**Kick-off: robot vacuum cleaner that also wet-mops**

Our retail customers want a floor robot for flats with hard floors, low rugs and low furniture. It has to vacuum and wet-mop in one pass, work through rooms in order instead of wandering, and return to its charger. We plan 60,000 a year.

**Size and mass.** It must pass under furniture with 80 mm of clearance. The body must fit within a 350 mm circle, soft bristles excepted, and turn on the spot inside that circle. Mass without water is at most 3 kg.

**Work.**
- 350 ml of water and at least 250 ml of dust
- At the wettest setting, one filling lasts an hour or more
- Sealed suction of at least 2,000 Pa
- 1.5 hours per charge at normal suction
- At least 0.25 m/s on hard floor
- Crosses 10 mm door sills
- Feels furniture ahead and on both front flanks, and stops at stairs

The owner empties dust and refills water without turning the robot over.

**Environment.** Indoors, 5 to 40 °C, with hair, grit and drips. Safety to IEC 60335-2-2.

**Fixed interfaces.** Our existing dock gives 19 V at two sprung contacts, 68 mm apart, that press up on the underside 36.5 mm behind the foremost edge. It sends 38 kHz infrared beams. The existing 19 V adapter has a 5.5 x 2.1 mm plug and must also charge the robot directly.

**Cost.** Factory cost is at most US$70, without dock and adapter.

**Who builds it.** We make small household appliances under contract. Our tool room will not take on a mould with more than three slides. Assembly is by hand with power screwdrivers, so pieces must find their own places and nothing may need adjusting by eye.

The designer's answer:

The hard limits are 80 mm of height and 350 mm across. The body comes out 315 mm across and 71.5 mm high. Turning inside its own circle puts the wheel axle on the centre line: an axle 20 mm further back would make the nose sweep a radius of 177.5 mm instead of 157.5.

To clean in order, the robot must know where it is. A laser turret needs a clear view above the lid, about 20 mm, which leaves 60 mm for the body. The battery bay alone reaches z 50.7 and the top deck takes 6.2, so some 3 mm would remain for the wiring that crosses the bay. I use a camera that looks at the ceiling from an 8 mm recess. It is also cheaper, which the US$70 needs. The price is that it wants a lit room, and the buyer has still to be asked whether that will do.

**Water at the back, nose on the floor**

Dust and water share one box that draws out to the rear. A bin lifted from above would need a hatch through the deck and its panels. The dust chamber has a plan of about 9,000 mm² and is some 42 mm high; less 63 ml for the filter, that is about 310 ml. The tank wraps round it: about 90 cm² by 42.7 mm, less the finger well and draft, gives about 366 ml. With its roof 2 mm lower it would hold 350, and only some 339 would reach the cloth.

That water lies 115 mm behind the axle and takes 0.366 x 115 = 42 kg mm off the nose. I estimate the dry robot's forward moment at 57 kg mm, of which 27 comes from a 250 g iron block over the caster. Without the block, 30 kg mm would face 42 and the robot would sit back on its mop. With it, the caster, 109 mm ahead, carries about 5 N dry and 1.3 N with a full tank. A sintered block, 44 x 40 x 22 mm, needs no machining, and the mass limit leaves room for it.

**Wheels that climb**

The tyres are 65 mm in diameter. Robot and water weigh 26 N, so a wheel carries up to 12.4 N. A 10 mm edge gives that load a lever of √(32.5² − 22.5²) = 23.5 mm, or 0.29 N m. For running I allow 6 N of drag from cloth, roller and rug, which is 0.10 N m a wheel. With both wheels at a square edge, that drag adds 3 N x 22.5 mm to the 0.29 and makes 0.36 N m.

Smooth rubber would need a friction coefficient of about 1.7 on that edge. The tread's grooves are therefore 3.6 mm wide and 2.2 mm deep, and run straight across the tyre. In two staggered rows, a block beside each groove would keep the edge out. On a flat floor the wheel dips only 0.05 mm at each groove. A square edge sinks 1.8 mm into one, half the groove's width, and the next block then lies on top of the sill, where 3 N / 12.4 N = 0.24 is enough.

A 370 brushed motor gives 2.5 mN m. Three spur stages, 10:50, 13:47 and 13:47, make 65:1 and about 0.11 N m after losses; the driver's current limit of 0.64 A, about half the stall current, allows 0.45 N m, a quarter more than the climb needs. That puts 32 N on the last gear pair, about 32 MPa at the root of its nylon teeth, and moist nylon yields at about 45. A smooth press fit would hold the output gear to only about 0.4 N m once the acetal has crept, so the axle's collar has twelve ridges, and a shoulder on which the gear stops. The flat in the wheel hub would see up to 40 MPa if it bore along its whole length, and ABS yields at that, so the hub is of glass-filled nylon. But the bore has draft and is tight over only 3 mm. Until it beds in, the edge of the flat sees 40 x 13.5 / 3 = 180 MPa there, and moist glass-filled nylon stands roughly 120. The bore must therefore be made tight over more than 4.5 mm, which isn't in the model yet. At 88 rpm the robot does 0.30 m/s. An in-line gearmotor some 60 mm long would run from the wheel into the 154 mm wide roller housing, so the motor lies across the front of the tyre, 1.9 mm clear, with the gears outboard. The axle runs in two sintered bushes, and the nearer one sees about 20 N on 4 x 4 mm, or 1.2 MPa.

Each gear case is also the suspension arm. It swings 24° about a 3 mm pin and lets the wheel drop 25 mm. A long extension spring pulls 8.3 N at 41.5 mm against the tyre's 58 mm: 5.9 N on the floor. At full drop this falls to about 2.2 N, so a deeply hanging wheel has little grip. Ramps on the chin, caster, roller guard and mop plate lead the underside over a sill.

**Lifting dirt**

The roller is 144 mm long and 36 mm in diameter, with rubber blades and bristle rows. Its 385 motor turns it at 1,350 rpm through 5.8:1. One belt stage from a 16-tooth pulley would need 92 teeth, 59 mm across, on an axis 18 mm above the floor. So a 16:40 belt drives a 13:30 gear pair. The result, 0.04 N m, is 2.1 N at the bristles. The motor bolts to a glass-filled nylon case, which stands its heat better than ABS.

Two side brushes reach 75 mm from their axes, 7.5 mm past the sides and front. Flat motors with 41:1 gearing give them 0.035 N m. Current limits stop a jammed brush or roller.

The blower is bought complete: brushless, 25 W, 2,600 Pa. The other drives stay brushed, for cost. Air rises through the filter in the box lid and crosses a foam seal into a flat duct. A rubber flap shuts the dust mouth when suction stops.

A peristaltic pump meters up to 4 ml/min and pinches its hose when it stands still. The channel forks twice to four outlets. The last 24 mm to each is only 0.6 mm square and takes about 90 Pa at full flow, to even out the four. Two short silicone hoses join tank, pump and channel, and a self-closing valve seals the tank when it leaves.

**Feeling and seeing**

The bumper hangs on two slotted tabs and presses two sprung arms, each with a microswitch. The springs resist with about 2.3 N at first touch and 4.2 N at the full 4 mm. The slots are diamonds, so a knock on the flank draws the bumper back on to a switch. Five infrared sensors look ahead and three look down. Seven of these eight use the same design of small board, another saving.

**Making it**

At 60,000 a year nearly every shape is injection moulded. ABS serves for shells, ducts and box: it is cheap, welds ultrasonically and comes in a clear grade for the tank. Gears alternate acetal and nylon, because unlike plastics wear each other less. Walls are mostly 1.6 to 2.5 mm with 0.6° of draft. The roller housing uses all three permitted slides. The wheel arms are handed, which costs extra moulds. Axles and the caster stem are headed from wire; seals are die-cut.

For hand assembly, all screws but those into the motors form their own threads, the covers of the wheel and brush gears have spigots, and most bores have lead-ins. Wheel modules, gearboxes, roller drive and box are built aside. The chassis takes its small fittings, caster and weight first, then the modules, blower, ducts and pump from above, and then the main board. Leads plug in round its edges; those to the wheels have loops for the full drop, and those to pump, switch and jack cross the battery bay in forks. The top closes with six screws from below.

The owner unclips the roller guard and pulls out the box. One screw frees each side brush, and two free the battery door. The pack's lead lies folded beside it, so it is plugged in while the pack is still outside the bay.

**Check against the brief**

The misses and open points below still hold up the release, first of all the climb over a square 10 mm sill, where the grip is not proven.

- Height: met, 71.5 mm. Width: met, 316 mm over the filler tab. Turning on the spot: met within that width, as the axle is on the centre line.
- Rooms in order and return to the charger: not shown. Camera, processor and dock receivers are provided; the mapping and homing programs are still to be written and tried.
- Low rugs: open. The cloth can't lift and would wet them, so it needs a lift, or a map that keeps the mopping robot off them.
- Mass: met by estimate, 2.3 kg dry.
- Water: met by this sum, with little margin. The tank holds about 366 ml brimful and the pump leaves the last 1.2 mm, about 11 ml, so some 355 ml reaches the cloth. To be measured.
- Dust: met, about 310 ml.
- Filling: met, about 89 minutes at 4 ml/min. Even wetting is to be tested.
- Suction: met at the blower, 2,600 Pa; leakage at the seals is to be tested.
- Running time: met by estimate, 47 Wh / 25 W = 1.9 h with new cells, and still 1.5 h when a fifth is lost. The 25 W is to be measured. Full suction takes 44 W and gives 1.1 h. Cells of 2,600 mAh would give 1.54 h, only just enough when new; these of 3,200 mAh are the same size, but cost more and charge longer.
- Speed: met, 0.30 m/s.
- Sills: missed square on, until the grip is proven on a 10 mm sill. The torque is enough by the sum, 0.45 N m against 0.36 with a full tank. But the tread must catch the edge, and how far its rubber blocks give way there only a trial can show. The same trial must show that the flat in the wheel hub, with its longer tight bore, stays tight. The robot may need a run-up or a slanting approach.
- Bumps and stairs: sensors provided; flank knocks and dark floors to be tested.
- Emptying and filling upright: met, the box draws out to the rear.
- Dock and adapter: sizes met. The pads sit at x ±34, 121 mm ahead of centre, two receivers read the beams, and the jack fits the plug. Either way the pack charges only while the robot's power switch is on. To be tested with a full tank: more than about 1.2 N from the dock's contacts would lift the nose. Their force must be asked of the buyer; if it is higher, the counterweight must grow.
- Temperature, dirt and IEC 60335-2-2: to be tested. A fuse and a switch lie in the battery's circuit.
- Slides: met, three at most, in the roller housing. Hand assembly: missed in places. The foam seals, the dust flap, the scraper, the water elbow and the switch that senses the box are glued on without full stops, so each is set in a simple jig. The pinions, motor pulley, pivot pins and caster pin are pressed home without a shoulder, so their press tools have stops. Until these pieces get ribs or shoulders of their own, or the buyer agrees to the jigs, the miss stands.
- US$70: not costed; a priced parts list is due before release. The camera, brushed drives, shared sensor board and self-threading screws serve it.

design.py (build123d, millimetres) builds the pieces and their assembly, and ends with product, the parts list, where each made piece names the folder of its shop programs. Its other words: bodies: what moves as one, the first standing still; joins: how the copies of a body hold; joints: a tree, each at 0 in the pose drawn; stops: copies that meet at the end of a range; couples: gears, screws, belts and cables; followers: pushed along until they touch; rolls: how it runs on the floor; springs: their two ends; cables: drawn only; order: each copy with the way it comes from, and how far; show: about six seconds of the product at work; along: threaded on before the wire is fixed; limbs: a latch, tab or flap that bends as part of its piece; yearly: how many are made in a year; spec: the ratings, loads, sizes and flows of such a product; drives: what moves each axis; tools: tool points with their payload. Part 1 of 4:

FILE: design.py
"""Round robot vacuum and mop with a ceiling camera. x to its right, y forward, z up."""
import math
from functools import cache

from build123d import *


# Mouldings
THIN, WALL, STOUT = 1.6, 2, 2.5
DRAFT = 0.6
PLAY = 0.3
PRESS, BUSH_FIT = 0.04, 0.99  # a bush's seat is 1% small, and ends in a lip
PILOT, CLEAR, BOSS = 2.3, 3.3, 6.4  # for 2.9 thread-forming screws
PILOT_S, CLEAR_S, BOSS_S = 1.75, 2.5, 5  # for 2.2 thread-forming screws
LEAD = 0.4  # chamfer at the mouth of a seat or bore
WELD, RIDGE_W = 0.3, 0.7  # energy director of an ultrasonic weld; it is drawn whole, with the gap that closes as it melts

# Body
BODY_R = 157.5
HEIGHT = 71.5
SKIRT_Z = 16
RIM_R, RIM_Z = 157, 69
SEAM_R, SEAM_Z = 143.5, 69.8
DECK = 67.8
CEILING = DECK - STOUT
UNDER = 9.5  # ground clearance
FLOOR = UNDER + STOUT
SOLE_R, NOSE_R, TAIL_R = 149, 150.7, 155.2  # flat of the underside, chassis rim in front and behind
CHIN_R, CHIN_Z = 152.5, SKIRT_Z - 2  # the ramp under the bumper that rides up a 13 mm sill
SHELL_END, BUMPER_END, END_SWEEP = -8, -3, 12  # the seam between shell and bumper sweeps forward at the inner edge of the rim
PORT_Y, PORT_Z = (-75, -42), (21.5, 44)
VENT_Y, VENT_PANEL_Y = (-54, -42), -92
SHELL_POSTS, POST_TOP = [(22, 137), (88, 65), (120.5, -79)], 56
DUCT_PROP, DECK_PROP = (-46, 38), (13, 25.5)

# Top panels
RIDGE_R, FIELD_R, FIELD_Z = 133, 120, 69.3
BANK = 14  # slope between the grey field and the tongue
PANEL_TOP, PANEL_BEVEL_R = 70.9, 140
TONGUE_END, TONGUE_R, TONGUE_CORNER, TONGUE_SWEEP = -57.5, 125, 22, 66
TONGUE_HALF, TONGUE_FLARE, TONGUE_SIDE = 64, 3, 50
RECESS = (35.5, 42.5, 29, 88, 10)  # half widths behind and in front, rear and front edge, corner
RECESS_FLOOR, RECESS_Z, BEAD = (27, 28, 37, 56, 4), 63, 0.9
CAMERA_Y, CAMERA_Z, CAMERA_SCREW = 46.5, 54.5, 13
PROCESSOR_Y, PROCESSOR_Z, PROCESSOR_SCREW = 4, 58.5, 20
DISPLAY_Y = 103
DISPLAY_WINDOWS = [(-36, 15, 8), (3, 23, 17), (25.5, 9, 9), (42.5, 9, 9)]  # x, width, length: charge, digits, clock, home
DISPLAY_SIZE, DISPLAY_Z, DISPLAY_SCREW = (112, 22, 1.2), 60, 52
TOUCH_X, TOUCH_D = DISPLAY_WINDOWS[-1][0], 8  # the home symbol is a touch key, whose spring reaches up to the panel

# Bumper
LIP_R, LIP_Y = 145.5, 3.5
BUMPER_TRAVEL, BUMPER_FLOAT, BUMPER_SWAY, SLOT_FLARE = 4, 0.5, 2.2, 35  # back; sideways at both ends of its travel and between them
TAB, TAB_Z = (75, 112), (63, 65)  # slotted tabs
WINDOW_X, WINDOW_Z, WINDOW_R = 128, (41, 57), 155.8  # infrared window
EYES, EYE_R, EYE_Z = [46, 68, 112, 134], 151.5, 49  # obstacle sensors; the fifth is on the bumper board
EYE_FOOT = EYE_Z - 5.3
BEACON_SIZE, BEACON_Y, BEACON_X, BEACON_EYE = (46, 10, 1), 149.9, 11, (4.6, -1)  # bumper board: its face, its two dock receivers, its eye
BEACON_WIRES, WIRE_PITCH = 3.5, 1.8  # its row of holes for the leads
FEELER, FEELER_REACH, FEELER_Z = (36, 129), 39, 33  # bumper arms
FEELER_SPRING, FEELER_SEAT = 73, 115
BUMPER_RESTS, END_REST = (30, 120), 22  # ribs over the front frame, and over its two ends

# Rear box
BOX_R, BOX_X, BOX_TOP, BOX_SEAM = 157.3, 121.5, 58.3, 19.3
BOX_UNDER, BOX_FRONT, BOX_STEP, BOX_NECK = FLOOR, -46, -72, 80
BOX_FLOOR = BOX_UNDER + WALL
NECK_LEAD, BAY_LEAD, LEAD_ANGLE, FLOOR_LEAD = 7, 5, 30, 2.1  # chamfers that steer the box home; the last also clears the tongues of the roller guard
BAND_Z = BOX_TOP + 0.5
DUST_END, LEDGE, LEDGE_Z = -105, 3.5, 55.8  # dust chamber and the seat of its lid
MOUTH_X, MOUTH_Z = 50, (24, 36)
OUTLET_X, OUTLET_Z = 30, (47, 53.5)
WELL_X, WELL_END, WELL_Z, FILTER_Z = 42, -85, 41, 36.6  # filter well in the lid
DUST_FLAP_T, DUST_FLAP_LAP, DUST_FLAP_ROOM = 0.5, 2, 1
GRIP_X, GRIP_END, GRIP_Z, LID_TAB = 12, -129, 43, (10, -113)  # finger well in the roof of the tank, and the lid's tab over it
SEAM_TABS = [(-109, -105), (-73, -69), (-36, 36), (69, 73), (105, 109)]
LATCH_X, LATCH_Z, LATCH_SILL, LATCH_BACK, LATCH_FOOT, LATCH_DISH = 16, 34, 30.5, -144, 23, 70
LATCH_TRAVEL, LATCH_SPRING_Y, POCKET_Y = 3.5, -147.5, -135.5
FLAP_X, FLAP_Z = (-83.5, -35.5), (54, 60.6)
FILLER, FILLER_D = (-58, -127), 14
VALVE_X, VALVE_Z, VALVE_D, PROBE_D = 89, 26.5, 7, 4
SEAL_T = 3.2  # soft foam between box and ducts; squeezed to between 2 and 2.3
MOP_R, MOP_X, MOP_PEG, CLOTH = 127, 99, (55, -92), 3
MOP_PEGS = [(MOP_PEG, 6), ((-MOP_PEG[0], MOP_PEG[1]), 8)]  # unequal, so that the plate fits one way only
MOP_NOSE, MOP_HEEL, NOSE_Z = -45.5, -53, (1, 6.4)  # the ramp that covers the cloth's edge
TAPE, TAPES = (90, 10, 1), [(49, -59), (-49, -59), (0, -112)]  # hook tape
CLOTH_FREE = 3.5  # its pile presses on the floor
MAGNET, REED_X, REED_L = (-73, -63), -84, 12

# Drive wheels: a module lies with x forward, y up and z outboard, its origin on the axle
TRACK, WHEEL_D, WHEEL_W, HUB_D = 230, 65, 16, 57
AXLE_Z = WHEEL_D / 2
ARM_X = TRACK / 2 + WHEEL_W / 2 + 1
ARM_PLATE, ARM_DEPTH, ARM_DROP = 1.8, 12.2, 24
ARM_MOTOR, ARM_PIVOT, ARM_HOOK = (46, 7.5), (58, -13.5), (48, 28)
ARM_SCREWS = [(-13, 14), (38, -9), (56, 12)]
SLEEVE, PIVOT_D, PIVOT_X = 19.5, 3, (98.5, 134.5)
PIVOT_BOSS, KEEPER_T, SPIGOT = 5.8, 2.5, (4.4, 2.5)
ANCHOR_Y = -29  # post of the suspension spring
AXLE_D, AXLE_COLLAR, AXLE_FLAT, AXLE_END = 4, 5, 1.2, -19.5
CLIP_D, AXLE_CLIP_D, CLIP_T = 3.2, 2.3, 0.6  # grooves for DIN 6799 clips; the axle's lies below its flat
CAN_D, CAN_L, CAN_HOLES = 24.4, 30.8, 17  # 370 motor

# Gears as module, teeth, profile shift
# All gear teeth, gear pins and the idler's pin run in a plastics-safe synthetic grease, and the belt stays dry
PINION, FIRST_WHEEL, BRUSH_WHEEL = (0.5, 10, 0.3), (0.5, 50, -0.3), (0.5, 64, -0.3)
STAGE_PINION, STAGE_WHEEL, ROLLER_WHEEL = (0.6, 13, 0.3), (0.6, 47, -0.3), (0.6, 30, -0.3)
BACKLASH = 0.04  # taken off each tooth
PIN_D, PIN_SEAT, PIN_BORE = 2, 1.97, 2.2
PIN_Z, PIN_L, SIDE_PIN_L, IDLER_PIN_L = 0.2, 14, 12, 18
IDLER_PIN_Z = PIN_Z + PIN_L - IDLER_PIN_L

# Side brushes: a gearbox stands on the floor of the chassis, its origin on the brush, x toward the motor
BRUSH, BRUSH_ANGLE, BRUSH_REACH, BRUSH_DROOP = (90, 90), 170, 75, 9
SIDE_R, SIDE_ROOF, SIDE_EAR = 18.5, 11, 22
HUB_Z, SQUARE, CORE_D = (4.2, 9.2), 5, 10

# Roller: its belt case lies like the right wheel module
ROLLER_Y, ROLLER_D, ROLLER_X = -18, 36, 72
ROLLER_Z = ROLLER_D / 2
TUBE_D, TUBE_WALL, HEX = 16, 2, 5
TRAY_X, TRAY_R, TRAY_FOOT, TRAY_BACK, TRAY_EAR_Z = 77, 22, 6.5, -44, 19
TRAY_TOP = ROLLER_Z + TRAY_R
TRAY_EARS = [(-5, 11), (25, 11), (-82.5, -38.5), (82.5, -38.5)]
HATCH_Y = (TRAY_BACK - PLAY, 6.6)
BELT_PITCH, BELT_TEETH, BELT_W, BELT_SPAN, PULLEYS = 2, 56, 4, 26.9, (16, 40)
BELT_Z, BELT_DEPTH, BELT_ANGLE, IDLER_ANGLE = 7.4, 13, 35, 70
BELT_SCREWS, BELT_MOUNTS = [(-12, 15), (18, 2.6), (35.5, 35.5)], [(-11, 26), (26, 3.6)]
STAND_OFF, DRIVE_BUSHES = 5, (ARM_PLATE - 10, ARM_PLATE - 4)  # the belt case stands off the tray, which gives room for two bushes
BELT_X = TRAY_X + STAND_OFF

# The rest of the chassis
FRAME_TOP = 40
CASTER_Y, CASTER_TRAIL, CASTER_D, CASTER_W = 115, 6, 18, 14
WELL_R, WELL_ROOF, STEM_D, STEM_Z = 19.7, 25, 4, (19.5, 35)
BLOWER, BLOWER_R, BLOWER_Z, BLOWER_EARS, BLOWER_EAR_Z = (-42, 40), 32, (14, 42.5), [75, 150, 310], 22
IMPELLER_D = 56  # it turns clockwise, seen from above
DUCT_Z, DUCT_EARS = (44.5, 54.5), [(-46, -22), (25, -22)]
EXHAUST_TOP, EXHAUST_EARS = 45, [(-81.5, 3), (-108, -60)]
BAY, BAY_ROOF, DOOR_SCREWS = (-5, 76, 26, 65), 49, [(40, 20), (20, 71)]  # for the 70.2 x 37.2 x 37 pack and its lead
PACK_L, PACK_X, PACK_Y = 70.2, 31.2, sum(BAY[2:]) / 2
PACK_LEAD, FOLD_Y, FOLD_STEP = (36, 14.5), (61, 33), 10.5  # the pack's lead lies folded beside it, so that it is plugged in with the pack outside the bay
DOOR_EAR_Z = UNDER + 3.6
CONTACT, CONTACT_EAR, CONTACT_Z = (71.5, 48), 10, 55.7  # socket for the pack's plug
WEIGHT_SIZE, WEIGHT_Y, WEIGHT_SCREW = (44, 40, 22), 110, (17.5, 95.5)  # counterweight over the caster, so that the nose outweighs a full tank about the axle
WEIGHT_Z = WELL_ROOF + WALL
BOARD_X, BOARD_Y, BOARD_Z, BOARD_T, BOARD_POSTS = 72, (62, 115), 53.5, 1.6, [(64, 69), (28, 109.5)]
REAR_SOCKETS = {"blower": -50, "reed": -38, "camera": -28, "speaker": -19, "roller": 10, "pump": 21, "jack": 31, "switch": 41.2, "battery": 53.6}  # along x
FRONT_SOCKETS = {"display": -18.5, "bumper": -4, "cliff": 9.2, "pads": 18.5}
PAIRED_SOCKETS, WHEEL_SOCKET, DROP_SOCKET, DISPLAY_SOCKET = {"bump": 35.5, "brush": 43.7, "cliff": 52.6}, 83, 96, -43
CLIFFS, CLIFF_R, CLIFF_Z, CLIFF_EAR = [(32, 90), (90, -90), (148, -90)], 144, 17.5, 1  # bearing, and the way its ear points
SENSOR_SIZE, SENSOR_OPTICS, SENSOR_HOLE, SENSOR_WIRES = (22, 8, 1), -3, 8, 2.6
PANE, PANE_X = (6.2, 5.7, 1), 3.65  # windows of a cliff sensor
PAD, PAD_SIZE, PAD_T, PAD_TAB = (34, 121), 16, 0.3, 5  # charging pads
SPEAKER = (-11, 80)
PUMP_Y, PUMP_Z, PUMP_EAR, PUMP_PORT = -54, 53, (21, 10), 13  # it lies over its two hoses
RAIL_Y, RAIL_X, RAIL_END, RAIL_TOP, RAIL_T = -50, (-76, 93), -71.5, UNDER + 0.6, 2.2
HOSE_Z = (VALVE_Z + 2.5, PUMP_Z - 8)
OUTLET_PITCH, DRIP_Y, DRIP_D, GROOVES = 48, -68, 2, (1.2, 0.6)  # the water forks twice; the fine last grooves take 90 Pa, so that all four outlets run
RAIL_OUTLETS = [(k * OUTLET_PITCH / 2, DRIP_Y) for k in (-3, -1, 1, 3)]
FORKS, FORK_Z = (52, 70), 64.5  # guides for the leads that cross the battery bay
PANEL_ANGLE, PANEL_R, PANEL_FOOT = -22, 146.5, 20  # switch panel
SWITCH_T, SWITCH_PITCH, SWITCH_HINGE, SWITCH_LEVER, SWITCH_LIFT, SWITCH_PRESSED = 5.8, 6.5, (-5.4, 5.3), 10.8, 12.5, 3.5  # lever microswitch


def polar(r, angle, centre=(0, 0)):
    return centre[0] + r * math.cos(math.radians(angle)), centre[1] + r * math.sin(math.radians(angle))


def bearing(a, b):
    return math.degrees(math.atan2(b[1] - a[1], b[0] - a[0]))


def both(*points):
    """Points on the right with their twins on the left."""
    return [(side * x, y) for x, y in points for side in (1, -1)]


def spacing(a, b):
    return a[0] * (a[1] + b[1]) / 2


def apex(a, ra, b, rb):
    """The point ra from a and rb from b, left of the line from a to b."""
    d = math.dist(a, b)
    return polar(ra, bearing(a, b) + math.degrees(math.acos((ra * ra + d * d - rb * rb) / (2 * ra * d))), a)


def on(place, *points):
    return [tuple((place * Location(p)).position)[:2] for p in points]


SECOND_AXIS = polar(spacing(STAGE_PINION, STAGE_WHEEL), -12)
FIRST_AXIS = apex(SECOND_AXIS, spacing(STAGE_PINION, STAGE_WHEEL), ARM_MOTOR, spacing(PINION, FIRST_WHEEL))
ARM_MOTOR_SCREWS = [polar(CAN_HOLES / 2, a, ARM_MOTOR) for a in (90, 270)]
PIVOT_Y, PIVOT_Z = ARM_PIVOT[0], AXLE_Z + ARM_PIVOT[1]
PIVOT_SCREWS = [(x, PIVOT_Y + 4.8) for x in (99.7, 131.9)]
CRADLE_Z = PIVOT_Z + PIVOT_D / 2 + 0.1
SPRING_X, SPRING_Z = ARM_X + ARM_DEPTH + ARM_PLATE / 2, AXLE_Z + ARM_HOOK[1]
SIDE_STEP = spacing(PINION, BRUSH_WHEEL)
SIDE_EARS = [(SIDE_STEP / 2, SIDE_EAR), (SIDE_STEP / 2, -SIDE_EAR), (2 * SIDE_STEP + SIDE_EAR, 0)]
SIDE_PLACES = [Location((BRUSH[0], BRUSH[1], FLOOR), BRUSH_ANGLE), Location((-BRUSH[0], BRUSH[1], FLOOR), 180 - BRUSH_ANGLE)]
IDLER_AXIS = polar(spacing(STAGE_PINION, ROLLER_WHEEL), IDLER_ANGLE)
BELT_MOTOR = polar(BELT_SPAN, BELT_ANGLE, IDLER_AXIS)
BELT_MOTOR_SCREWS = [polar(8, BELT_ANGLE + a, BELT_MOTOR) for a in (90, 270)]
BLOWER_SCREWS = [polar(BLOWER_R + 5.5, a, BLOWER) for a in BLOWER_EARS]
CLIFF_PLACES = [Location((*polar(CLIFF_R, a), 0), a + way) * Location((-SENSOR_OPTICS, 0)) for a, way in CLIFFS]
CONTACT_SCREWS = [(CONTACT[0], CONTACT[1] + y) for y in (-CONTACT_EAR, CONTACT_EAR)]
PUMP_SCREWS = [(VALVE_X + PUMP_EAR[0], PUMP_Y + y) for y in (-PUMP_EAR[1], PUMP_EAR[1])]
ELBOW_Y = 2 * PUMP_Y - RAIL_Y
PANEL_PLACE = Plane(origin=(*polar(PANEL_R, PANEL_ANGLE), sum(PORT_Z) / 2), x_dir=(*polar(1, PANEL_ANGLE + 90), 0), z_dir=(*polar(1, PANEL_ANGLE), 0)).location
PANEL_SCREWS = [tuple((PANEL_PLACE * Location((x, 0, -5.5))).position)[:2] for x in (-16.5, 16.5)]


def lever_tip(lift):
    """How far a microswitch's lever stands from its holes."""
    return SWITCH_HINGE[1] + SWITCH_LEVER * math.sin(math.radians(lift)) + 0.15


DROP_SWITCH, DROP_SWITCH_Z, TRIP_D = (113, 64.5), 26, 3  # a peg on the arm trips it when the wheel has dropped 20 of its 25 mm
TRIP_END = (DROP_SWITCH[1] + lever_tip(SWITCH_PRESSED) + TRIP_D / 2, DROP_SWITCH_Z + 3.5 - AXLE_Z)
ARM_TRIP = polar(math.dist(ARM_PIVOT, TRIP_END), bearing(ARM_PIVOT, TRIP_END) - ARM_DROP, ARM_PIVOT)
BUMP_SWITCH = (49, FEELER[1] - 1.5 - lever_tip(SWITCH_LIFT) - 0.05)


# Outlines


def rectangle(x0, x1, y0, y1, r=0):
    with BuildSketch() as s:
        with Locations(((x0 + x1) / 2, (y0 + y1) / 2)):
            RectangleRounded(abs(x1 - x0), abs(y1 - y0), r) if r else Rectangle(abs(x1 - x0), abs(y1 - y0))
    return s.sketch


def twins(x0, x1, y0, y1, r=0):
    return rectangle(x0, x1, y0, y1, r) + rectangle(-x1, -x0, y0, y1, r)


def discs(d, *centres):
    with BuildSketch() as s:
        with Locations(*centres or [(0, 0)]):
            Circle(d / 2)
    return s.sketch


def polygon(points, r=0):
    area = sum(a[0] * b[1] - a[1] * b[0] for a, b in zip(points, [*points[1:], points[0]]))
    with BuildSketch() as s:
        Polygon(*(points if area > 0 else points[::-1]), align=None)
        if r:
            fillet(s.vertices(), r)
    return s.sketch


def symmetric(points, r=0):
    return polygon([*points, *[(-x, y) for x, y in points[::-1]]], r)


def hull(*circles, grow=0):
    """A band drawn round circles (x, y, radius), given anticlockwise."""
    circles = [((x, y), r + grow) for x, y, r in circles]
    pairs = list(zip(circles, [*circles[1:], circles[0]]))
    ways = [bearing(a, b) - math.degrees(math.acos((ra - rb) / math.dist(a, b))) for (a, ra), (b, rb) in pairs]
    with BuildSketch() as s:
        with BuildLine():
            for k, ((a, ra), (b, rb)) in enumerate(pairs):
                CenterArc(a, ra, ways[k - 1], (ways[k] - ways[k - 1]) % 360)
                Line(polar(ra, ways[k], a), polar(rb, ways[k], b))
        make_face()
    return s.sketch


def tip_radius(gear):
    return gear[0] * (gear[1] / 2 + 1 + gear[2])


def root_radius(gear):
    return gear[0] * (gear[1] / 2 - 1.25 + gear[2])


@cache
def teeth(gear):
    """A 20 degree involute outline with one tooth on +x."""
    module, count, shift = gear
    pressure = math.radians(20)
    base, root, tip = module * count / 2 * math.cos(pressure), root_radius(gear), tip_radius(gear)
    start = max(base, root)

    def half(r):
        roll = math.acos(base / r)
        thick = math.pi / 2 + 2 * shift * math.tan(pressure) - BACKLASH / module
        return math.degrees(thick / count + math.tan(pressure) - pressure - math.tan(roll) + roll)

    edges = []
    for k in range(count):
        at = k * 360 / count
        up, down = [[polar(r, at + way * half(r)) for r in (start, (start + tip) / 2, tip)] for way in (-1, 1)]
        feet = [polar(root, a) for a in (at - half(start), at + half(start), at + 360 / count - half(start))]
        edges += [Edge.make_three_point_arc(*up), Edge.make_line(up[2], down[2]), Edge.make_three_point_arc(*down[::-1]), Edge.make_line(*feet[1:])]
        if start > root:
            edges += [Edge.make_line(feet[0], up[0]), Edge.make_line(down[0], feet[1])]
    return Sketch([Face(Wire(edges))])


def knurl(d, over, ridge):
    """A round with twelve straight ridges."""
    return discs(d) + discs(ridge, *[polar((over - ridge) / 2, a) for a in range(0, 360, 30)])


def pulley_radius(count):
    return count * BELT_PITCH / (2 * math.pi)


def grooves(count):
    """A GT2 pulley's outline with one land on +x."""
    outside = pulley_radius(count) - 0.26
    with BuildSketch() as s:
        Circle(outside)
        with PolarLocations(outside - 0.1, count, 180 / count):
            Circle(0.68, mode=Mode.SUBTRACT)
    return s.sketch


# Features; each goes into the piece that is being built


def prism(outline, z0, z1, angle=DRAFT, plane=Plane.XY):
    """The outline at z0, narrowing toward z1 by the draft angle."""
    base, solids = plane.offset(z0), []
    for face in outline.faces():
        solid = Solid.extrude(base * face, plane.z_dir * (z1 - z0))
        sides = [f for f in solid.faces() if abs(f.normal_at().dot(plane.z_dir)) < 0.5]
        solids.append(solid.draft(sides, base, angle if z1 > z0 else -angle) if angle else solid)
    return Part(solids)


def rise(outline, z0, z1, angle=DRAFT, plane=Plane.XY):
    add(prism(outline, z0, z1, angle, plane))


def sink(outline, z0, z1, angle=DRAFT, plane=Plane.XY):
    add(prism(outline, z0, z1, angle, plane), mode=Mode.SUBTRACT)


def plate(outline, z0, z1, plane=Plane.XY):
    rise(outline, z0, z1, 0, plane)


def pierce(outline, z0, z1, plane=Plane.XY):
    sink(outline, z0, z1, 0, plane)


def core(d, centres, z0, z1):
    """Deep holes, open at z0; their pins have draft, and the size holds half way in."""
    sink(discs(d + abs(z1 - z0) * math.tan(math.radians(DRAFT)), *centres), z0, z1)


def lead_in(d, centres, z, way):
    """Chamfers the mouths of holes that open at z and run up (1) or down (-1)."""
    sink(discs(d + 2 * LEAD, *centres), z, z + way * (LEAD + 0.05), 45)


def ridge(band, z):
    """An energy director whose crest touches the other piece at z."""
    rise(band, z - WELD, z, 40)


def turned(*points):
    """A profile of (radius, z) revolved about z; its seam lies in front."""
    return Solid.revolve((Plane.YZ * polygon(points)).face(), 360, Axis.Z)


FRONT = Plane(origin=(0, 0, 0), x_dir=(1, 0, 0), z_dir=(0, -1, 0))  # sketches in x and z; depths count toward the rear


# Shell and top panels


def rear_half(z0, z1, edge):
    return prism(rectangle(-200, 200, -200, edge), z0, z1)


def behind_seam(edge):
    """What lies behind one side of the gap between shell and bumper."""
    x = SEAM_R - 1 + END_SWEEP
    return rectangle(-200, 200, -200, edge) + (rectangle(-x, x, edge, edge + END_SWEEP) - discs(2 * END_SWEEP, *both((x, edge + END_SWEEP))))


def shell_ends():
    return prism(behind_seam(SHELL_END + 0.3), SKIRT_Z - 1, HEIGHT)


def box_doorway():
    """The opening for the box in the skirt, and the notch for the filler flap."""
    return prism(rectangle(-BOX_X - 0.5, BOX_X + 0.5, -180, -80), SKIRT_Z - 1, BAND_Z) + prism(rectangle(FLAP_X[0] - 0.4, FLAP_X[1] + 0.4, -179, -120), BAND_Z - 1, FLAP_Z[1] + 0.4)


def side_port():
    return prism(rectangle(*PORT_Y, *PORT_Z, 1), 190, 130, plane=Plane.YZ)


def side_vent():
    panel = prism(rectangle(VENT_PANEL_Y, VENT_Y[1] - 4, *PORT_Z, 1), -190, -120, 0, Plane.YZ) - turned((0, 0), (BODY_R - 0.4, 0), (BODY_R - 1.1, 70), (0, 70))
    return panel + prism(rectangle(*VENT_Y, PORT_Z[0] - 0.5, PORT_Z[1] + 0.5, 1), -190, -140, plane=Plane.YZ)


def recess_outline(sizes, grow=0):
    rear, front, y0, y1, r = sizes
    return symmetric([(rear + grow, y0 - grow), (front + grow, y1 + grow)], r + grow)


def display_windows(grow=0):
    return Sketch() + [rectangle(x - width / 2 - grow, x + width / 2 + grow, DISPLAY_Y - length / 2 - grow, DISPLAY_Y + length / 2 + grow, 1 + grow) for x, width, length in DISPLAY_WINDOWS]


def make_top_shell():
    with BuildPart() as shell:
        add(turned((BODY_R, SKIRT_Z), (RIM_R, RIM_Z - 0.6), (RIM_R - 0.6, RIM_Z), (SEAM_R + PLAY, SEAM_Z), (SEAM_R + 0.2, DECK), (SEAM_R - 3, DECK), (SEAM_R - 3, CEILING),
                   (SEAM_R + 1.8, CEILING), (SEAM_R + 3.5, DECK - 0.2), (RIM_R - 3, RIM_Z - WALL), (RIM_R - WALL, RIM_Z - 3), (BODY_R - WALL, SKIRT_Z)))
        add(shell_ends(), mode=Mode.INTERSECT)
        plate(discs(2 * SEAM_R - 0.4), CEILING, DECK)
        add([box_doorway(), side_port(), side_vent()], mode=Mode.SUBTRACT)
        rise(discs(BOSS, *both(*SHELL_POSTS)), DECK, POST_TOP)
        rise(discs(BOSS - 0.4, *both(TAB)), CEILING, TAB_Z[0] - 4.6)
        rise(discs(BOSS_S, *both((DISPLAY_SCREW, DISPLAY_Y))), CEILING, DISPLAY_Z + DISPLAY_SIZE[2])
        rise(discs(BOSS_S, *both((PROCESSOR_SCREW, PROCESSOR_Y))), CEILING, PROCESSOR_Z + 1.2)
        # Ribs that keep the box down, the catch of its latch, and the upper stops of the wheel arms
        ribs = twins(27, 28.5, -140, -48) + twins(61, 62.5, -110, -48) + twins(95, 96.5, -110, -78.5) + [rectangle(-x, x, y, y + 1.5) for x, y in ((96, -110), (96, -80), (78, -49.5))]
        rise(ribs, CEILING, BAND_Z)
        rise(rectangle(-12, 12, LATCH_BACK - 2.2, LATCH_BACK) + twins(10.4, 12, LATCH_BACK - 9, LATCH_BACK - 1), DECK, BAND_Z)
        stop = ARM_SCREWS[0]
        rise(twins(ARM_X + 1, ARM_X + 8, stop[0] - 0.9, stop[0] + 0.9) + twins(ARM_X + 3.8, ARM_X + 5.2, stop[0] - 5, stop[0]), CEILING, AXLE_Z + stop[1] + 4.55)
        # Props on the inlet duct and over the battery bay, a rib behind the switch panel, and sockets for the posts of the suspension springs
        for prop, foot in ((DUCT_PROP, DUCT_Z[1] + 1.5), (DECK_PROP, BAY_ROOF + 2)):
            rise(discs(BOSS_S + 0.6, prop), CEILING, foot)
            core(2.4, [prop], foot, CEILING)
        rise(Rot(0, 0, PANEL_ANGLE) * rectangle(PANEL_R - 9, PANEL_R - THIN - 0.1, -1.7, 0.1), CEILING, PORT_Z[1] - 2)
        plate(discs(6.4, *both((SPRING_X, ANCHOR_Y))), CEILING - 1.5, CEILING)
        sink(discs(4.3, *both((SPRING_X, ANCHOR_Y))), CEILING - 1.5, CEILING, 12)
        # Ribs of the deck, room for the tyres, and the light mask of the display
        rise(Sketch() + [twins(x, x + 1.5, -48.1, 22) for x in (27, 61, 95)] + [rectangle(-96, 96, y, y + 1.5) for y in (-14, 20.5)], CEILING, CEILING - 4)
        pierce(twins(TRACK / 2 - 9, TRACK / 2 + 9, -12, 12, 2), CEILING, CEILING + 0.7)
        plate(display_windows(1.2), CEILING - 3, CEILING)
        core(PILOT, both(*SHELL_POSTS), POST_TOP, CEILING)
        core(PILOT, both(TAB), TAB_Z[0] - 4.6, DECK - 1.2)
        pierce(discs(PILOT_S, *both((DISPLAY_SCREW, DISPLAY_Y))), DISPLAY_Z, DECK)
        core(PILOT_S, both((PROCESSOR_SCREW, PROCESSOR_Y)), PROCESSOR_Z + 1.2, DECK - 1.2)
        pierce(recess_outline(RECESS, -1.4), CEILING, DECK)
        sink(display_windows(), CEILING - 3, DECK)
    return shell.part


def tongue(grow=0):
    """The black centre panel before it is trimmed to the seam: a round end, two corners, flanks, and a sweep out to each side."""
    end = (0, TONGUE_END + TONGUE_R)
    turn = math.degrees(math.asin((TONGUE_HALF - TONGUE_CORNER) / (TONGUE_R - TONGUE_CORNER)))
    corner = polar(TONGUE_R - TONGUE_CORNER, turn - 90, end)
    flank = polar(TONGUE_SIDE, 90 - TONGUE_FLARE, polar(TONGUE_CORNER, -TONGUE_FLARE, corner))
    sweep = polar(TONGUE_SWEEP, -TONGUE_FLARE, flank)
    with BuildSketch() as s:
        with BuildLine():
            a = CenterArc(corner, TONGUE_CORNER + grow, turn - 90, 90 - turn - TONGUE_FLARE)
            b = CenterArc(sweep, TONGUE_SWEEP - grow, 180 - TONGUE_FLARE, -85)
            Line(a @ 1, b @ 0)
            Line(b @ 1, (160, 170))
            mirror(about=Plane.YZ)
            Line((160, 170), (-160, 170))
            CenterArc(end, TONGUE_R + grow, -90 - turn, 2 * turn)
        make_face()
    return s.sketch


def bank(z0, grow0, z1, grow1):
    """The tongue as a slope that widens downward."""
    return prism(tongue(grow0), z0, z1, math.degrees(math.atan((grow0 - grow1) / (z1 - z0))))


def make_u_panel():
    slope = (HEIGHT - FIELD_Z) / (RIDGE_R - FIELD_R)
    with BuildPart() as field:
        add(turned((0, FIELD_Z), (FIELD_R, FIELD_Z), (FIELD_R + 3 / slope, FIELD_Z + 3), (0, FIELD_Z + 3)))
        add(bank(FIELD_Z, BANK, HEIGHT + 0.15, 0), mode=Mode.SUBTRACT)
    with BuildPart() as panel:
        with BuildSketch(Plane.YZ):
            with BuildLine():
                shoulder = TangentArc((RIDGE_R + 1, HEIGHT), (SEAM_R - 0.2, SEAM_Z - 0.3), tangent=(1, 0))
                Polyline(shoulder @ 0, (0, HEIGHT), (0, DECK), (FIELD_R + 2, DECK), (RIDGE_R, HEIGHT - WALL), (SEAM_R - 3, DECK), (SEAM_R - 0.2, DECK), shoulder @ 1)
            make_face()
        revolve(axis=Axis.Z)
        add(field.part, mode=Mode.SUBTRACT)
        sink(tongue(0.2), HEIGHT + 0.5, DECK - 0.5)
    return panel.part


def make_centre_panel():
    with BuildPart() as panel:
        add(turned((0, DECK), (SEAM_R - 0.2, DECK), (SEAM_R - 0.2, SEAM_Z - 0.3), (PANEL_BEVEL_R, PANEL_TOP), (0, PANEL_TOP)))
        add(prism(tongue(), DECK, HEIGHT), mode=Mode.INTERSECT)
        sink(recess_outline(RECESS, 0.2), PANEL_TOP, DECK - 1)
    return panel.part


def funnel(grow, drop):
    return Solid.make_loft([(Pos(0, 0, z - drop) * recess_outline(sizes, g + grow)).wire() for sizes, g, z in ((RECESS_FLOOR, 0, RECESS_Z), (RECESS, -1.5, PANEL_TOP + PLAY))], ruled=True)


def make_camera_bezel():
    screws = both((CAMERA_SCREW, CAMERA_Y))
    with BuildPart() as bezel:
        rise(recess_outline(RECESS), DECK, PANEL_TOP + PLAY)
        add(funnel(0.8, 1.8))
        add(funnel(0, 0), mode=Mode.SUBTRACT)
        fillet(bezel.faces().sort_by(Axis.Z)[-1].outer_wire().edges(), BEAD)
        rise(discs(BOSS_S, *screws), RECESS_Z - 1.8, CAMERA_Z + 1)
        pierce(discs(PILOT_S, *screws), CAMERA_Z, RECESS_Z - 1.2)
        pierce(discs(15, (0, CAMERA_Y)), RECESS_Z - 0.7, RECESS_Z + 0.1)
        pierce(discs(8, (0, CAMERA_Y)), RECESS_Z - 2, RECESS_Z)
    return bezel.part


# Bumper


def eye_place(angle):
    """The face of an obstacle sensor's board, with z looking out."""
    return Plane(origin=(*polar(EYE_R, angle), EYE_Z), x_dir=(*polar(1, angle + 90), 0), z_dir=(*polar(1, angle), 0)).location


BEACON_PLACE = eye_place(90) * Pos(0, (BEACON_SIZE[1] - SENSOR_SIZE[1]) / 2, BEACON_Y - EYE_R)


def window_seat():
    """The rebate for the infrared window and the openings behind it."""
    with BuildPart() as seat:
        plate(rectangle(-WINDOW_X, WINDOW_X, *WINDOW_Z), -60, -190, FRONT)
        pierce(discs(2 * WINDOW_R), 0, HEIGHT)
        for angle in EYES:
            x, y = polar(EYE_R + 2, angle)
            half = 13.5 * math.sin(math.radians(angle)) + 3.5 * abs(math.cos(math.radians(angle))) + 0.5
            rise(rectangle(x - half, x + half, EYE_Z - 6.2, EYE_Z + 5.2), -y - 20, -y + 14, plane=FRONT)
        rise(rectangle(-BEACON_SIZE[0] / 2 - 3, BEACON_SIZE[0] / 2 + 3, EYE_Z - 6.2, WINDOW_Z[1] - 1.1), -EYE_R - 22, 12 - EYE_R, plane=FRONT)
    return seat.part


def bumper_ends():
    return prism(rectangle(-190, 190, -20, 190) - behind_seam(BUMPER_END - PLAY), SKIRT_Z - 1, HEIGHT)


def bumper_tabs():
    """Two slotted tabs and three plain tongues that reach under the deck."""
    x, y = TAB
    return (twins(x - 9, x + 9, y - 8, 160) + rectangle(-6, 6, 137, 160) + twins(141, 160, 4, 14)) & discs(2 * LIP_R + 3.6, (0, LIP_Y))


def tab_slot(x, y):
    """It floats on its boss; a knock on the flank slides the boss along a slope, which draws the bumper back on to its switches."""
    slope = (BUMPER_SWAY - BUMPER_FLOAT) / math.tan(math.radians(SLOT_FLARE))
    half = [(BUMPER_FLOAT, 0), (BUMPER_SWAY, slope), (BUMPER_FLOAT, BUMPER_TRAVEL)]
    return hull(*[(x + u, y + v, BOSS / 2 - 0.1) for u, v in [*half, *[(-u, v) for u, v in half[::-1]]]])


def make_bumper():
    inside = BODY_R - STOUT
    x, y = TAB
    nose = FEELER[0] + FEELER_REACH
    with BuildPart() as bumper:
        add(turned((BODY_R, SKIRT_Z), (RIM_R, RIM_Z - 0.6), (RIM_R - 0.6, RIM_Z), (SEAM_R, SEAM_Z), (SEAM_R, SEAM_Z - WALL), (inside - 1.5, RIM_Z - WALL), (inside - 0.5, RIM_Z - 3), (inside, SKIRT_Z)))
        add(bumper_ends(), mode=Mode.INTERSECT)
        rise(bumper_tabs(), RIM_Z - 1, TAB_Z[0])
        sink(discs(2 * LIP_R, (0, LIP_Y)), SEAM_Z + 0.2, TAB_Z[1])
        for side in (1, -1):
            pierce(tab_slot(side * x, y), *TAB_Z)
            # The rib that presses a bumper arm, with a lead-in at its foot
            rib = polygon([(FEELER[1] + 3, FEELER_Z), (FEELER[1] + 2.7, RIM_Z - 1), (137, RIM_Z - 1), (137, FEELER_Z - 7)])
            add(prism(rib, -90, 90, 0, Plane.YZ) & prism(rectangle(side * nose - 1.1, side * nose + 1.1, 120, 140), RIM_Z, SKIRT_Z))
        # Ribs that land on the front frame when the bumper is leant on, and that carry its two ends
        rests = Sketch() + [twins(at, at + 2.2, 70, 160) for at in BUMPER_RESTS] + twins(LIP_R + 0.5, 160, END_REST, END_REST + 2.2)
        rise((rests & discs(2 * WINDOW_R - 0.4)) - discs(2 * LIP_R + 0.2, (0, LIP_Y)), RIM_Z - 1, FRAME_TOP + PLAY)
        add(window_seat(), mode=Mode.SUBTRACT)
    return bumper.part


def make_bumper_window():
    z0, z1 = WINDOW_Z[0] + 0.15, WINDOW_Z[1] - 0.15
    foot, top = EYE_Z - SENSOR_SIZE[1] / 2, EYE_Z + SENSOR_SIZE[1] / 2
    with BuildPart() as window:
        add(turned((WINDOW_R, z0), (WINDOW_R + 1.45, z0), (WINDOW_R + 1.45, EYE_FOOT), (WINDOW_R + 1.32, z1), (WINDOW_R + 0.13, z1), (WINDOW_R, EYE_FOOT)))
        add(prism(rectangle(0.2 - WINDOW_X, WINDOW_X - 0.2, 0, 200), z0, z1), mode=Mode.INTERSECT)
        for angle, r, (length, width, thick) in [*[(a, EYE_R, SENSOR_SIZE) for a in EYES], (90, BEACON_Y, BEACON_SIZE)]:
            wall = math.sqrt((WINDOW_R + 0.6) ** 2 - (length / 2) ** 2) - r
            with Locations(Location((*polar(r, angle), 0), angle - 90)):
                rise(twins(length / 2 - 1.5, length / 2 + 1.4, -thick - 1.3, wall), EYE_FOOT, top)
                sink(rectangle(-length / 2 - 0.15, length / 2 + 0.15, -thick - 0.2, 0.08), top, foot)
    return window.part


def make_sensor_hood():
    x0, x1, wall = SENSOR_OPTICS - 6.4, SENSOR_OPTICS + 0.6, 1.1
    with BuildPart() as hood:
        rise(rectangle(x0, x1, -3.1, 3.1, 1.4), 0, 3.8)
        sink(rectangle(x0 + wall, x1 - wall, wall - 3.1, 3.1 - wall, 0.3), 0, 3.8)
    return hood.part


def make_bumper_sleeve():
    with BuildPart() as sleeve:
        add(turned((CLEAR / 2, -6.6), (4.4, -6.6), (4.5, -1.6), (8, -1.6), (8, -0.1), (3.15, -0.1), (3.05, -4.6), (CLEAR / 2, -4.6)))
    return sleeve.part


def make_bumper_arm():
    """Alike above and below its middle plane, so it is turned over for the left side."""
    with BuildPart() as arm:
        outline = discs(8) + rectangle(0, FEELER_REACH, -1.5, 1.5) + discs(4.5, (FEELER_REACH, 0.72))
        for way in (1, -1):
            rise(outline, 0, way * SWITCH_T / 2)
        rise(discs(3.4, (FEELER_SPRING - FEELER[0], 0)), 1, 4, plane=FRONT)
        pierce(discs(4.9), -SWITCH_T, SWITCH_T)
    return arm.part


# Rear box


def lead_corner(x, y, length, inset):
    """The two ends of a lead-in chamfer across the corner (x, y), moved toward -x and -y by the inset."""
    slope, side, end = [math.tan(math.radians(a)) for a in (LEAD_ANGLE, LEAD_ANGLE / 2, 45 - LEAD_ANGLE / 2)]
    return [(x - inset, y - length - inset * side), (x - length * slope - inset * end, y - inset)]


def box_outline(inset=0):
    x, neck, step = BOX_X - inset, BOX_NECK - inset, BOX_STEP - inset
    return symmetric([(x, -170), (x, -90 - 0.4 * inset), (104 - 0.4 * inset, step), (neck, step), *lead_corner(BOX_NECK, BOX_FRONT, NECK_LEAD, inset)]) & discs(2 * (BOX_R - inset))


def dust_chamber(inset=0):
    return symmetric([(BOX_NECK - THIN - inset, DUST_END + inset), *lead_corner(BOX_NECK, BOX_FRONT, NECK_LEAD, THIN + inset)], 1.5)


def pocket_walls():
    return (rectangle(-LATCH_X - 2, LATCH_X + 2, -170, POCKET_Y + 1.8) + rectangle(-LATCH_X - 3.8, LATCH_X + 3.8, LATCH_BACK - 1.9, LATCH_BACK + 3.5)) & discs(2 * BOX_R - 2)


def box_rooms():
    """The water tank and the dust chamber."""
    return box_outline(WALL + 0.1) - rectangle(-BOX_NECK, BOX_NECK, DUST_END - THIN, 0) - pocket_walls(), dust_chamber(0.1)


def seam_tabs(grow=0):
    return Sketch() + [rectangle(x0 - grow, x1 + grow, -170, -105) for x0, x1 in SEAM_TABS] - discs(2 * (BOX_R - 0.9 - grow))


def well_notch():
    return prism(rectangle(-WELL_X - 0.4, WELL_X + 0.4, BOX_FRONT - 8, BOX_FRONT + 5), BOX_TOP, WELL_Z)


def box_notches():
    """The mouth, the shaft of the latch, and the notches that locate the floor."""
    return [prism(rectangle(-MOUTH_X, MOUTH_X, BOX_FRONT - 5, BOX_FRONT + 5), BOX_SEAM, MOUTH_Z[1]), prism(rectangle(-LATCH_X - 0.6, LATCH_X + 0.6, -170, POCKET_Y + 0.4), BOX_SEAM, BOX_TOP + 1),
            prism(seam_tabs(0.1), BOX_SEAM, BOX_SEAM + 1.6, 0)]


def valve_hole():
    return prism(discs(VALVE_D, (VALVE_X, VALVE_Z)), -BOX_STEP - 60, -BOX_STEP + 3, 0, FRONT)


def finger_well(grow=0):
    return rectangle(-GRIP_X - grow, GRIP_X + grow, GRIP_END - grow, DUST_END - THIN - 0.3 + grow, 3 + grow)


LID_CATCH_Z = 44
LID_HOOK_X, LID_HOOK_Y = BOX_NECK - THIN - LEDGE - 0.7, (-82, -70)


def well_walls(x0, y1, inset):
    """Two walls that close off the valve's corner of the tank."""
    x, y = VALVE_X + 7.3, BOX_STEP - 9.8
    return rectangle(x0, x + 1 - inset, y - 1 + inset, y1) - rectangle(0, x - 1 + inset, y + 1 - inset, 0)


def make_box():
    tank, dust = box_rooms()
    roof = BOX_TOP - THIN
    with BuildPart() as box:
        rise(box_outline(), BOX_SEAM, BOX_TOP)
        sink(tank, BOX_SEAM, roof)
        rise(finger_well(THIN), roof, GRIP_Z - THIN)
        sink(finger_well(), BOX_TOP, GRIP_Z)
        pierce(rectangle(-LID_TAB[0] - PLAY, LID_TAB[0] + PLAY, LID_TAB[1], DUST_END + 1), LID_UNDER - PLAY, BOX_TOP)
        sink(dust, BOX_SEAM, LEDGE_Z - THIN)
        pierce(dust_chamber(0.5), LEDGE_Z, BOX_TOP)
        pierce(dust_chamber(0.5 + LEDGE), LEDGE_Z - THIN, LEDGE_Z)
        add([well_notch(), *box_notches(), valve_hole()], mode=Mode.SUBTRACT)
        sink(rectangle(-LATCH_X - 2.5, LATCH_X + 2.5, LATCH_BACK - PLAY, LATCH_BACK + THIN + PLAY), BOX_SEAM, roof)
        pierce(discs(FILLER_D, FILLER), roof, BOX_TOP)
        # The pump draws under these walls, so that the tank empties to 1.2 above its floor
        rise(well_walls(BOX_NECK - 0.8, BOX_STEP - 1, 0), roof, BOX_SEAM)
        rise(well_walls(BOX_NECK + 0.15, BOX_STEP - WALL - 0.25, 0.4), BOX_SEAM, BOX_FLOOR + 1.2)
        # Ribs under which the hooks of the lid catch
        rise(Sketch() + [twins(LID_HOOK_X + 0.2, BOX_NECK - THIN + 0.3, y, y + 1.4) for y in (LID_HOOK_Y[0] + 1.5, LID_HOOK_Y[1] - 2.9)], LEDGE_Z - THIN, LID_CATCH_Z)
    return box.part


FLOOR_RIM = BOX_SEAM - WELD


def make_box_floor():
    tank, dust = box_rooms()
    with BuildSketch() as seam:
        # The ridge runs unbroken round the tank, and on along the dust chamber to its mouth
        offset(tank, 0.35 + RIDGE_W, kind=Kind.INTERSECTION)
        offset(tank, 0.35, kind=Kind.INTERSECTION, mode=Mode.SUBTRACT)
        add((dust_chamber(-0.55 - RIDGE_W) - dust_chamber(-0.55)) & twins(MOUTH_X + 1, BOX_NECK, BOX_STEP - 3, 0))
    with BuildSketch() as inside:
        offset(tank, -0.1, kind=Kind.INTERSECTION)
    with BuildPart() as room:
        rise(tank + dust + (rectangle(-LATCH_X - 0.6, LATCH_X + 0.6, -170, POCKET_Y + 0.4) & discs(2 * (BOX_R - THIN))), FLOOR_RIM, BOX_FLOOR)
        add(turned((0, BOX_FLOOR), (150.5, BOX_FLOOR), (BOX_R, SKIRT_Z + THIN), (BOX_R, FLOOR_RIM), (0, FLOOR_RIM)), mode=Mode.INTERSECT)
    with BuildPart() as floor:
        rise(box_outline(), FLOOR_RIM, BOX_UNDER)
        add(turned((0, BOX_UNDER), (151, BOX_UNDER), (BOX_R, SKIRT_Z - 0.2), (BOX_R + 1, FLOOR_RIM), (0, FLOOR_RIM)), mode=Mode.INTERSECT)
        pierce(polygon([(BOX_FRONT - FLOOR_LEAD, BOX_UNDER), (BOX_FRONT, BOX_UNDER), (BOX_FRONT, BOX_UNDER + FLOOR_LEAD)]), -BOX_NECK, BOX_NECK, Plane.YZ)
        add(room.part, mode=Mode.SUBTRACT)
        ridge(seam.sketch, BOX_SEAM)
        # Tabs outside and lugs inside hold the walls of the box over the ridge
        plate(seam_tabs() & discs(2 * BOX_R), FLOOR_RIM, BOX_SEAM + 1.5)
        lugs = Sketch() + [twins(x, x + 1.5, y - 3.5, y - 0.5) for x, y in ((25, DUST_END - 0.6), (65, DUST_END - 0.6), (100, BOX_STEP - 1))]
        lugs += [twins(x, x + 3, -96, -94.5) for x in (BOX_NECK - 0.5, BOX_X - 4.5)]
        rise(lugs, BOX_FLOOR, FLOOR_RIM)
        rise(lugs & inside.sketch, FLOOR_RIM - 1, BOX_SEAM + 1.5, 6)
        rise(rectangle(-LATCH_X - 0.3, LATCH_X + 0.3, -170, -140) & discs(2 * BOX_R) - discs(2 * (BOX_R - THIN)), FLOOR_RIM, LATCH_SILL)
        rise(rectangle(0.3 - MOUTH_X, MOUTH_X - 0.3, BOX_FRONT - THIN - 0.1, BOX_FRONT), FLOOR_RIM, MOUTH_Z[0])
        rise(discs(3.4, (0, LATCH_SPRING_Y)), BOX_FLOOR, BOX_FLOOR + 4)
        for peg, d in MOP_PEGS:
            rise(discs(d + 3, peg), BOX_FLOOR, BOX_SEAM)
            pierce(discs(d - 0.2, peg), BOX_UNDER, BOX_SEAM - THIN)
        plate(discs(8.6, MAGNET) - discs(6.1, MAGNET), BOX_FLOOR, BOX_FLOOR + 3)
    return floor.part


def dust_flap_outline():
    """Its origin is where it bends, at the top of the mouth; the strip above that sticks to the wall."""
    return rectangle(-MOUTH_X - DUST_FLAP_LAP, MOUTH_X + DUST_FLAP_LAP, MOUTH_Z[0] - DUST_FLAP_LAP - MOUTH_Z[1], WELL_Z - PLAY - MOUTH_Z[1], 1)


def make_dust_flap():
    """It shuts the mouth from inside. Suction lifts it, and it then steers the air back under the filter."""
    with BuildPart() as flap:
        plate(dust_flap_outline(), 0, DUST_FLAP_T)
    return flap.part


def filter_well(inset=0):
    """The well's outside; what lies in it stands back from the dust flap."""
    return rectangle(inset - WELL_X, WELL_X - inset, WELL_END + inset, BOX_FRONT - 0.1 - (inset and inset + DUST_FLAP_ROOM))


LID_UNDER = BOX_TOP - 1.5
LID_BARB_Z = LID_CATCH_Z - 0.9


def make_box_lid():
    with BuildPart() as lid:
        plate(dust_chamber(0.8) + filter_well() + rectangle(-LID_TAB[0], LID_TAB[0], LID_TAB[1], DUST_END + 4, 2), LID_UNDER, BOX_TOP)
        rise(filter_well(), LID_UNDER, WELL_Z + 0.1)
        sink(filter_well(1.5), WELL_Z, LID_UNDER)
        sink(rectangle(-OUTLET_X, OUTLET_X, *OUTLET_Z, 1), -BOX_FRONT, -BOX_FRONT + 4, plane=FRONT)
        # Two long hooks; their barbs slope both ways, so a fingertip under the tab lifts the lid
        x, barb = LID_HOOK_X, LID_BARB_Z
        hook = [(x - 1.6, LID_UNDER), (x, LID_UNDER), (x, barb + 1.2), (x + 0.95, barb), (x + 0.95, barb - 0.3), (x - 0.1, barb - 2.5), (x - 1.1, barb - 2.5)]
        for side in (1, -1):
            add(prism(polygon([(side * u, z) for u, z in hook]), 0, 120, 0, FRONT) & prism(rectangle(-90, 90, *LID_HOOK_Y), LID_UNDER, barb - 3))
    return lid.part


def lid_gasket_outline():
    return dust_chamber(0.7) - dust_chamber(0.5 + LEDGE) - rectangle(0.2 - WELL_X, WELL_X - 0.2, BOX_FRONT - 8, BOX_FRONT)


def make_lid_gasket():
    with BuildPart() as gasket:
        plate(lid_gasket_outline(), 0, 1.5)
    return gasket.part

def make_filter_frame():
    with BuildPart() as frame:
        plate(filter_well(2.1), WELL_Z, WELL_Z + 3)
        rise(filter_well(2.1), WELL_Z, FILTER_Z)
        plate(twins(WELL_X - 3, WELL_X, WELL_END + 6, BOX_FRONT - 6), WELL_Z - 1.4, WELL_Z + 0.1)  # ears that stop on the rim of the well
        sink(filter_well(3.4), WELL_Z + 3, FILTER_Z + 1.2)
        for x in (-25, 0, 25):
            pierce(rectangle(x - 11.5, x + 11.5, WELL_END + 5, BOX_FRONT - DUST_FLAP_ROOM - 5.3, 1), FILTER_Z, FILTER_Z + 2)
    return frame.part


def make_filter_screen():
    with BuildPart() as screen:
        plate(filter_well(3.6), 0, 0.3)
    return screen.part


def filter_gasket_outline():
    """3 wide, in a gap of 2.1 between the filter and its well."""
    return filter_well(0.6) - filter_well(3.6)


def make_filter_gasket():
    with BuildPart() as gasket:
        plate(filter_gasket_outline(), 0, 3)
    return gasket.part


def make_filter():
    half, pleats, high = WELL_X - 4.3, 26, 8
    folds = [(-half + k * half / pleats, 0 if k % 2 else high - 0.9) for k in range(2 * pleats + 1)]
    with BuildPart() as pack:
        plate(filter_well(3.6) - filter_well(4.4), 0, high)
        plate(polygon(folds + [(x, z + 0.9) for x, z in folds[::-1]]), DUST_FLAP_ROOM - BOX_FRONT + 4.3, -WELL_END - 4.2, FRONT)
    return pack.part


def make_latch():
    top, back, rest = BOX_TOP - 0.1, LATCH_BACK + THIN, LATCH_Z + 5
    face = discs(2 * BOX_R - 0.2)
    with BuildPart() as latch:
        rise(rectangle(-LATCH_X, LATCH_X, -170, back) & face, LATCH_Z, top)
        cup = polygon([(-160, LATCH_Z + THIN), (-155, LATCH_Z + THIN), (-149, LATCH_Z + 2.8), (LATCH_BACK - 0.2, rest), (LATCH_BACK, top), (-160, top)])
        dish = prism(discs(2 * LATCH_DISH, (0, LATCH_Z + THIN + 0.05 + LATCH_DISH)), 130, 170, 0, FRONT)
        add(prism(cup, -LATCH_X, LATCH_X, 0, Plane.YZ) & dish & prism(rectangle(1.8 - LATCH_X, LATCH_X - 1.8, -170, back), top, LATCH_Z), mode=Mode.SUBTRACT)
        pierce(polygon([(-151, LATCH_Z), (back - 2, rest - 2.2), (back - 1.7, LATCH_Z)]), 1.9 - LATCH_X, LATCH_X - 1.9, Plane.YZ)
        rise(rectangle(-LATCH_X - 1.9, LATCH_X + 1.9, LATCH_BACK, back), LATCH_Z, BOX_TOP - THIN)
        # Skirt behind the wall of the box, spring spigot, and the catch with its ramps
        rise(rectangle(WALL - LATCH_X, LATCH_X - WALL, -170, -140) & discs(2 * (BOX_R - THIN - PLAY)) - discs(2 * (BOX_R - 3.4)), LATCH_Z, LATCH_FOOT)
        rise(discs(5.2, (0, LATCH_SPRING_Y)), LATCH_Z + 2.5, LATCH_Z)
        rise(discs(3.4, (0, LATCH_SPRING_Y)), LATCH_Z, LATCH_Z - 3)
        tip = BAND_Z + LATCH_TRAVEL - 0.5
        rise(rectangle(-9, 9, LATCH_BACK, back - 0.25), top, tip)
        for x in (-8.2, 0, 8.2):
            rise(rectangle(x - 0.8, x + 0.8, back - 1, POCKET_Y + 0.05), LATCH_Z, tip)
        pierce(polygon([(LATCH_BACK + 0.6, tip), (POCKET_Y, top), (POCKET_Y, tip + 1), (LATCH_BACK + 0.6, tip + 1)]), -10, 10, Plane.YZ)
    return latch.part


def make_filler_cap():
    strip = rectangle(*FLAP_X, -170, FILLER[1] + 10, 6)
    with BuildPart() as cap:
        plate(strip & discs(2 * BOX_R), BOX_TOP, BOX_TOP + 1.5)
        tab = strip & discs(2 * BOX_R + 1.8) - discs(2 * BOX_R - 0.6)
        rise(tab, BOX_TOP, FLAP_Z[1])
        plate(tab, FLAP_Z[0], BOX_TOP)
        plate(discs(FILLER_D + 0.6, FILLER), BOX_TOP - 2.5, BOX_TOP)
        rise(discs(FILLER_D + 0.6, FILLER), BOX_TOP - 2.5, BOX_TOP - 4.5, 15)
        sink(discs(FILLER_D - 3.4, FILLER), BOX_TOP - 4.5, BOX_TOP)
        pierce(discs(1, FILLER), BOX_TOP, BOX_TOP + 2)  # vent of the tank
    return cap.part


def make_tank_valve():
    with BuildPart() as valve:
        add(turned((2.5, 1), (4.8, 1), (4.8, 0), (VALVE_D / 2 + 0.2, 0), (VALVE_D / 2 + 0.2, -2.2), (4.8, -2.2), (4.8, -3.2), (2.9, -3.4), (2.6, -5), (PROBE_D / 2 - 0.2, -5), (PROBE_D / 2 - 0.2, 0.2)))
    return valve.part


def mop_outline(front, grow=0):
    return rectangle(-MOP_X - grow, MOP_X + grow, -170, front, 8) & discs(2 * (MOP_R + grow))


def nose_ramp():
    """The underside of the mop plate's nose, in y and z."""
    return [(MOP_HEEL + 1.5, NOSE_Z[0]), (MOP_NOSE, NOSE_Z[1] - 1)]


def tape_seats():
    length, width, thick = TAPE
    return Sketch() + [rectangle(x - length / 2 - PLAY, x + length / 2 + PLAY, y - width / 2 - PLAY, y + width / 2 + PLAY) for x, y in TAPES]


def make_mop_plate():
    top, first = CLOTH + STOUT, RAIL_END - 5
    nose = polygon([(MOP_HEEL - 0.1, CLOTH), (MOP_HEEL, NOSE_Z[0]), *nose_ramp(), (MOP_NOSE - 0.1, NOSE_Z[1]), (MOP_NOSE - 1.5, NOSE_Z[1]), (MOP_NOSE - 3, top), (MOP_HEEL - 0.1, top)])
    width = rectangle(-MOP_X, MOP_X, -60, 0)
    with BuildPart() as mop:
        plate(mop_outline(0) & rectangle(-170, 170, -170, MOP_HEEL), CLOTH, top)
        add(prism(nose, -MOP_X - 1, MOP_X + 1, 0, Plane.YZ) & (prism(width, CLOTH, NOSE_Z[1]) + prism(width, CLOTH, 0)))
        pierce(tape_seats(), CLOTH, CLOTH + TAPE[2])
        pierce(Sketch() + [rectangle(x - 7, x + 7, y - 4, y + 2.6, 2) for x, y in RAIL_OUTLETS], CLOTH, top)  # the water drips through on to the cloth
        ribs = Sketch() + [rectangle(-70.8, 70.8, y - 0.8, y + 0.8) for y in (first, -102)] + [twins(x - 0.8, x + 0.8, end, first) for x, end in ((30, -120), (70, -102))]
        rise(ribs, top, BOX_UNDER)
        for (x, y), d in MOP_PEGS:
            rise(discs(d + 1.4, (x, y)), top, BOX_UNDER)
            plate(discs(d, (x, y)), BOX_UNDER, BOX_UNDER + 3)
            rise(discs(d, (x, y)), BOX_UNDER + 3, BOX_UNDER + 4.5, 12)
            sink(discs(d - 2.6, (x, y)), BOX_UNDER + 4.5, top)
            sink(rectangle(x - 0.7, x + 0.7, y - d, y + d), BOX_UNDER + 4.5, top + 1)  # slit, so that it springs in its socket
    return mop.part


def make_hook_tape():
    length, width, thick = TAPE
    with BuildPart() as tape:
        Box(length, width, thick, align=(Align.CENTER, Align.CENTER, Align.MIN))
    return tape.part


def cloth_outline():
    return mop_outline(MOP_HEEL - 0.5, 1)


def make_mop_cloth():
    with BuildPart() as cloth:
        plate(cloth_outline(), 0, CLOTH_FREE)
    return cloth.part


# Gears


def wheel_blank(gear, z0, z1, hub, web=1.6):
    """A spur wheel, cored from its upper face between hub and rim."""
    plate(teeth(gear), z0, z1)
    pierce(discs(2 * root_radius(gear) - 3) - discs(hub), z0 + web, z1)


def pin_caps(centres, z0, z1):
    """Blind holes in a cover, which carry the far ends of gear pins and keep them in."""
    plate(discs(4.6, *centres), z1, PIN_Z + PIN_L + 1)
    pierce(discs(PIN_D + 0.05, *centres), z0, PIN_Z + PIN_L + 0.1)
    lead_in(PIN_D + 0.05, centres, z0, 1)


PINION_L, PINION_BORE = 5, 2  # reamed, for the knurled end of a motor's shaft


def make_pinion():
    with BuildPart() as pinion:
        plate(teeth(PINION), 0, PINION_L)
        pierce(discs(PINION_BORE), 0, PINION_L)
    return pinion.part


def make_first_gear():
    with BuildPart() as gear:
        wheel_blank(FIRST_WHEEL, 3.8, 6.6, 9.4)
        plate(discs(5), ARM_PLATE + 0.2, 3.8)
        plate(teeth(STAGE_PINION), 6.6, ARM_DEPTH - 0.2)
        pierce(discs(PIN_BORE), 0, ARM_DEPTH)
        lead_in(PIN_BORE, [(0, 0)], ARM_PLATE + 0.2, 1)
    return gear.part


def make_second_gear():
    with BuildPart() as gear:
        wheel_blank(STAGE_WHEEL, 7.9, 11.4, 5.5)
        plate(discs(5.5), 11.4, ARM_DEPTH - 0.2)
        plate(teeth(STAGE_PINION), ARM_PLATE + 0.2, 7.9)
        pierce(discs(PIN_BORE), 0, ARM_DEPTH)
        lead_in(PIN_BORE, [(0, 0)], ARM_PLATE + 0.2, 1)
    return gear.part
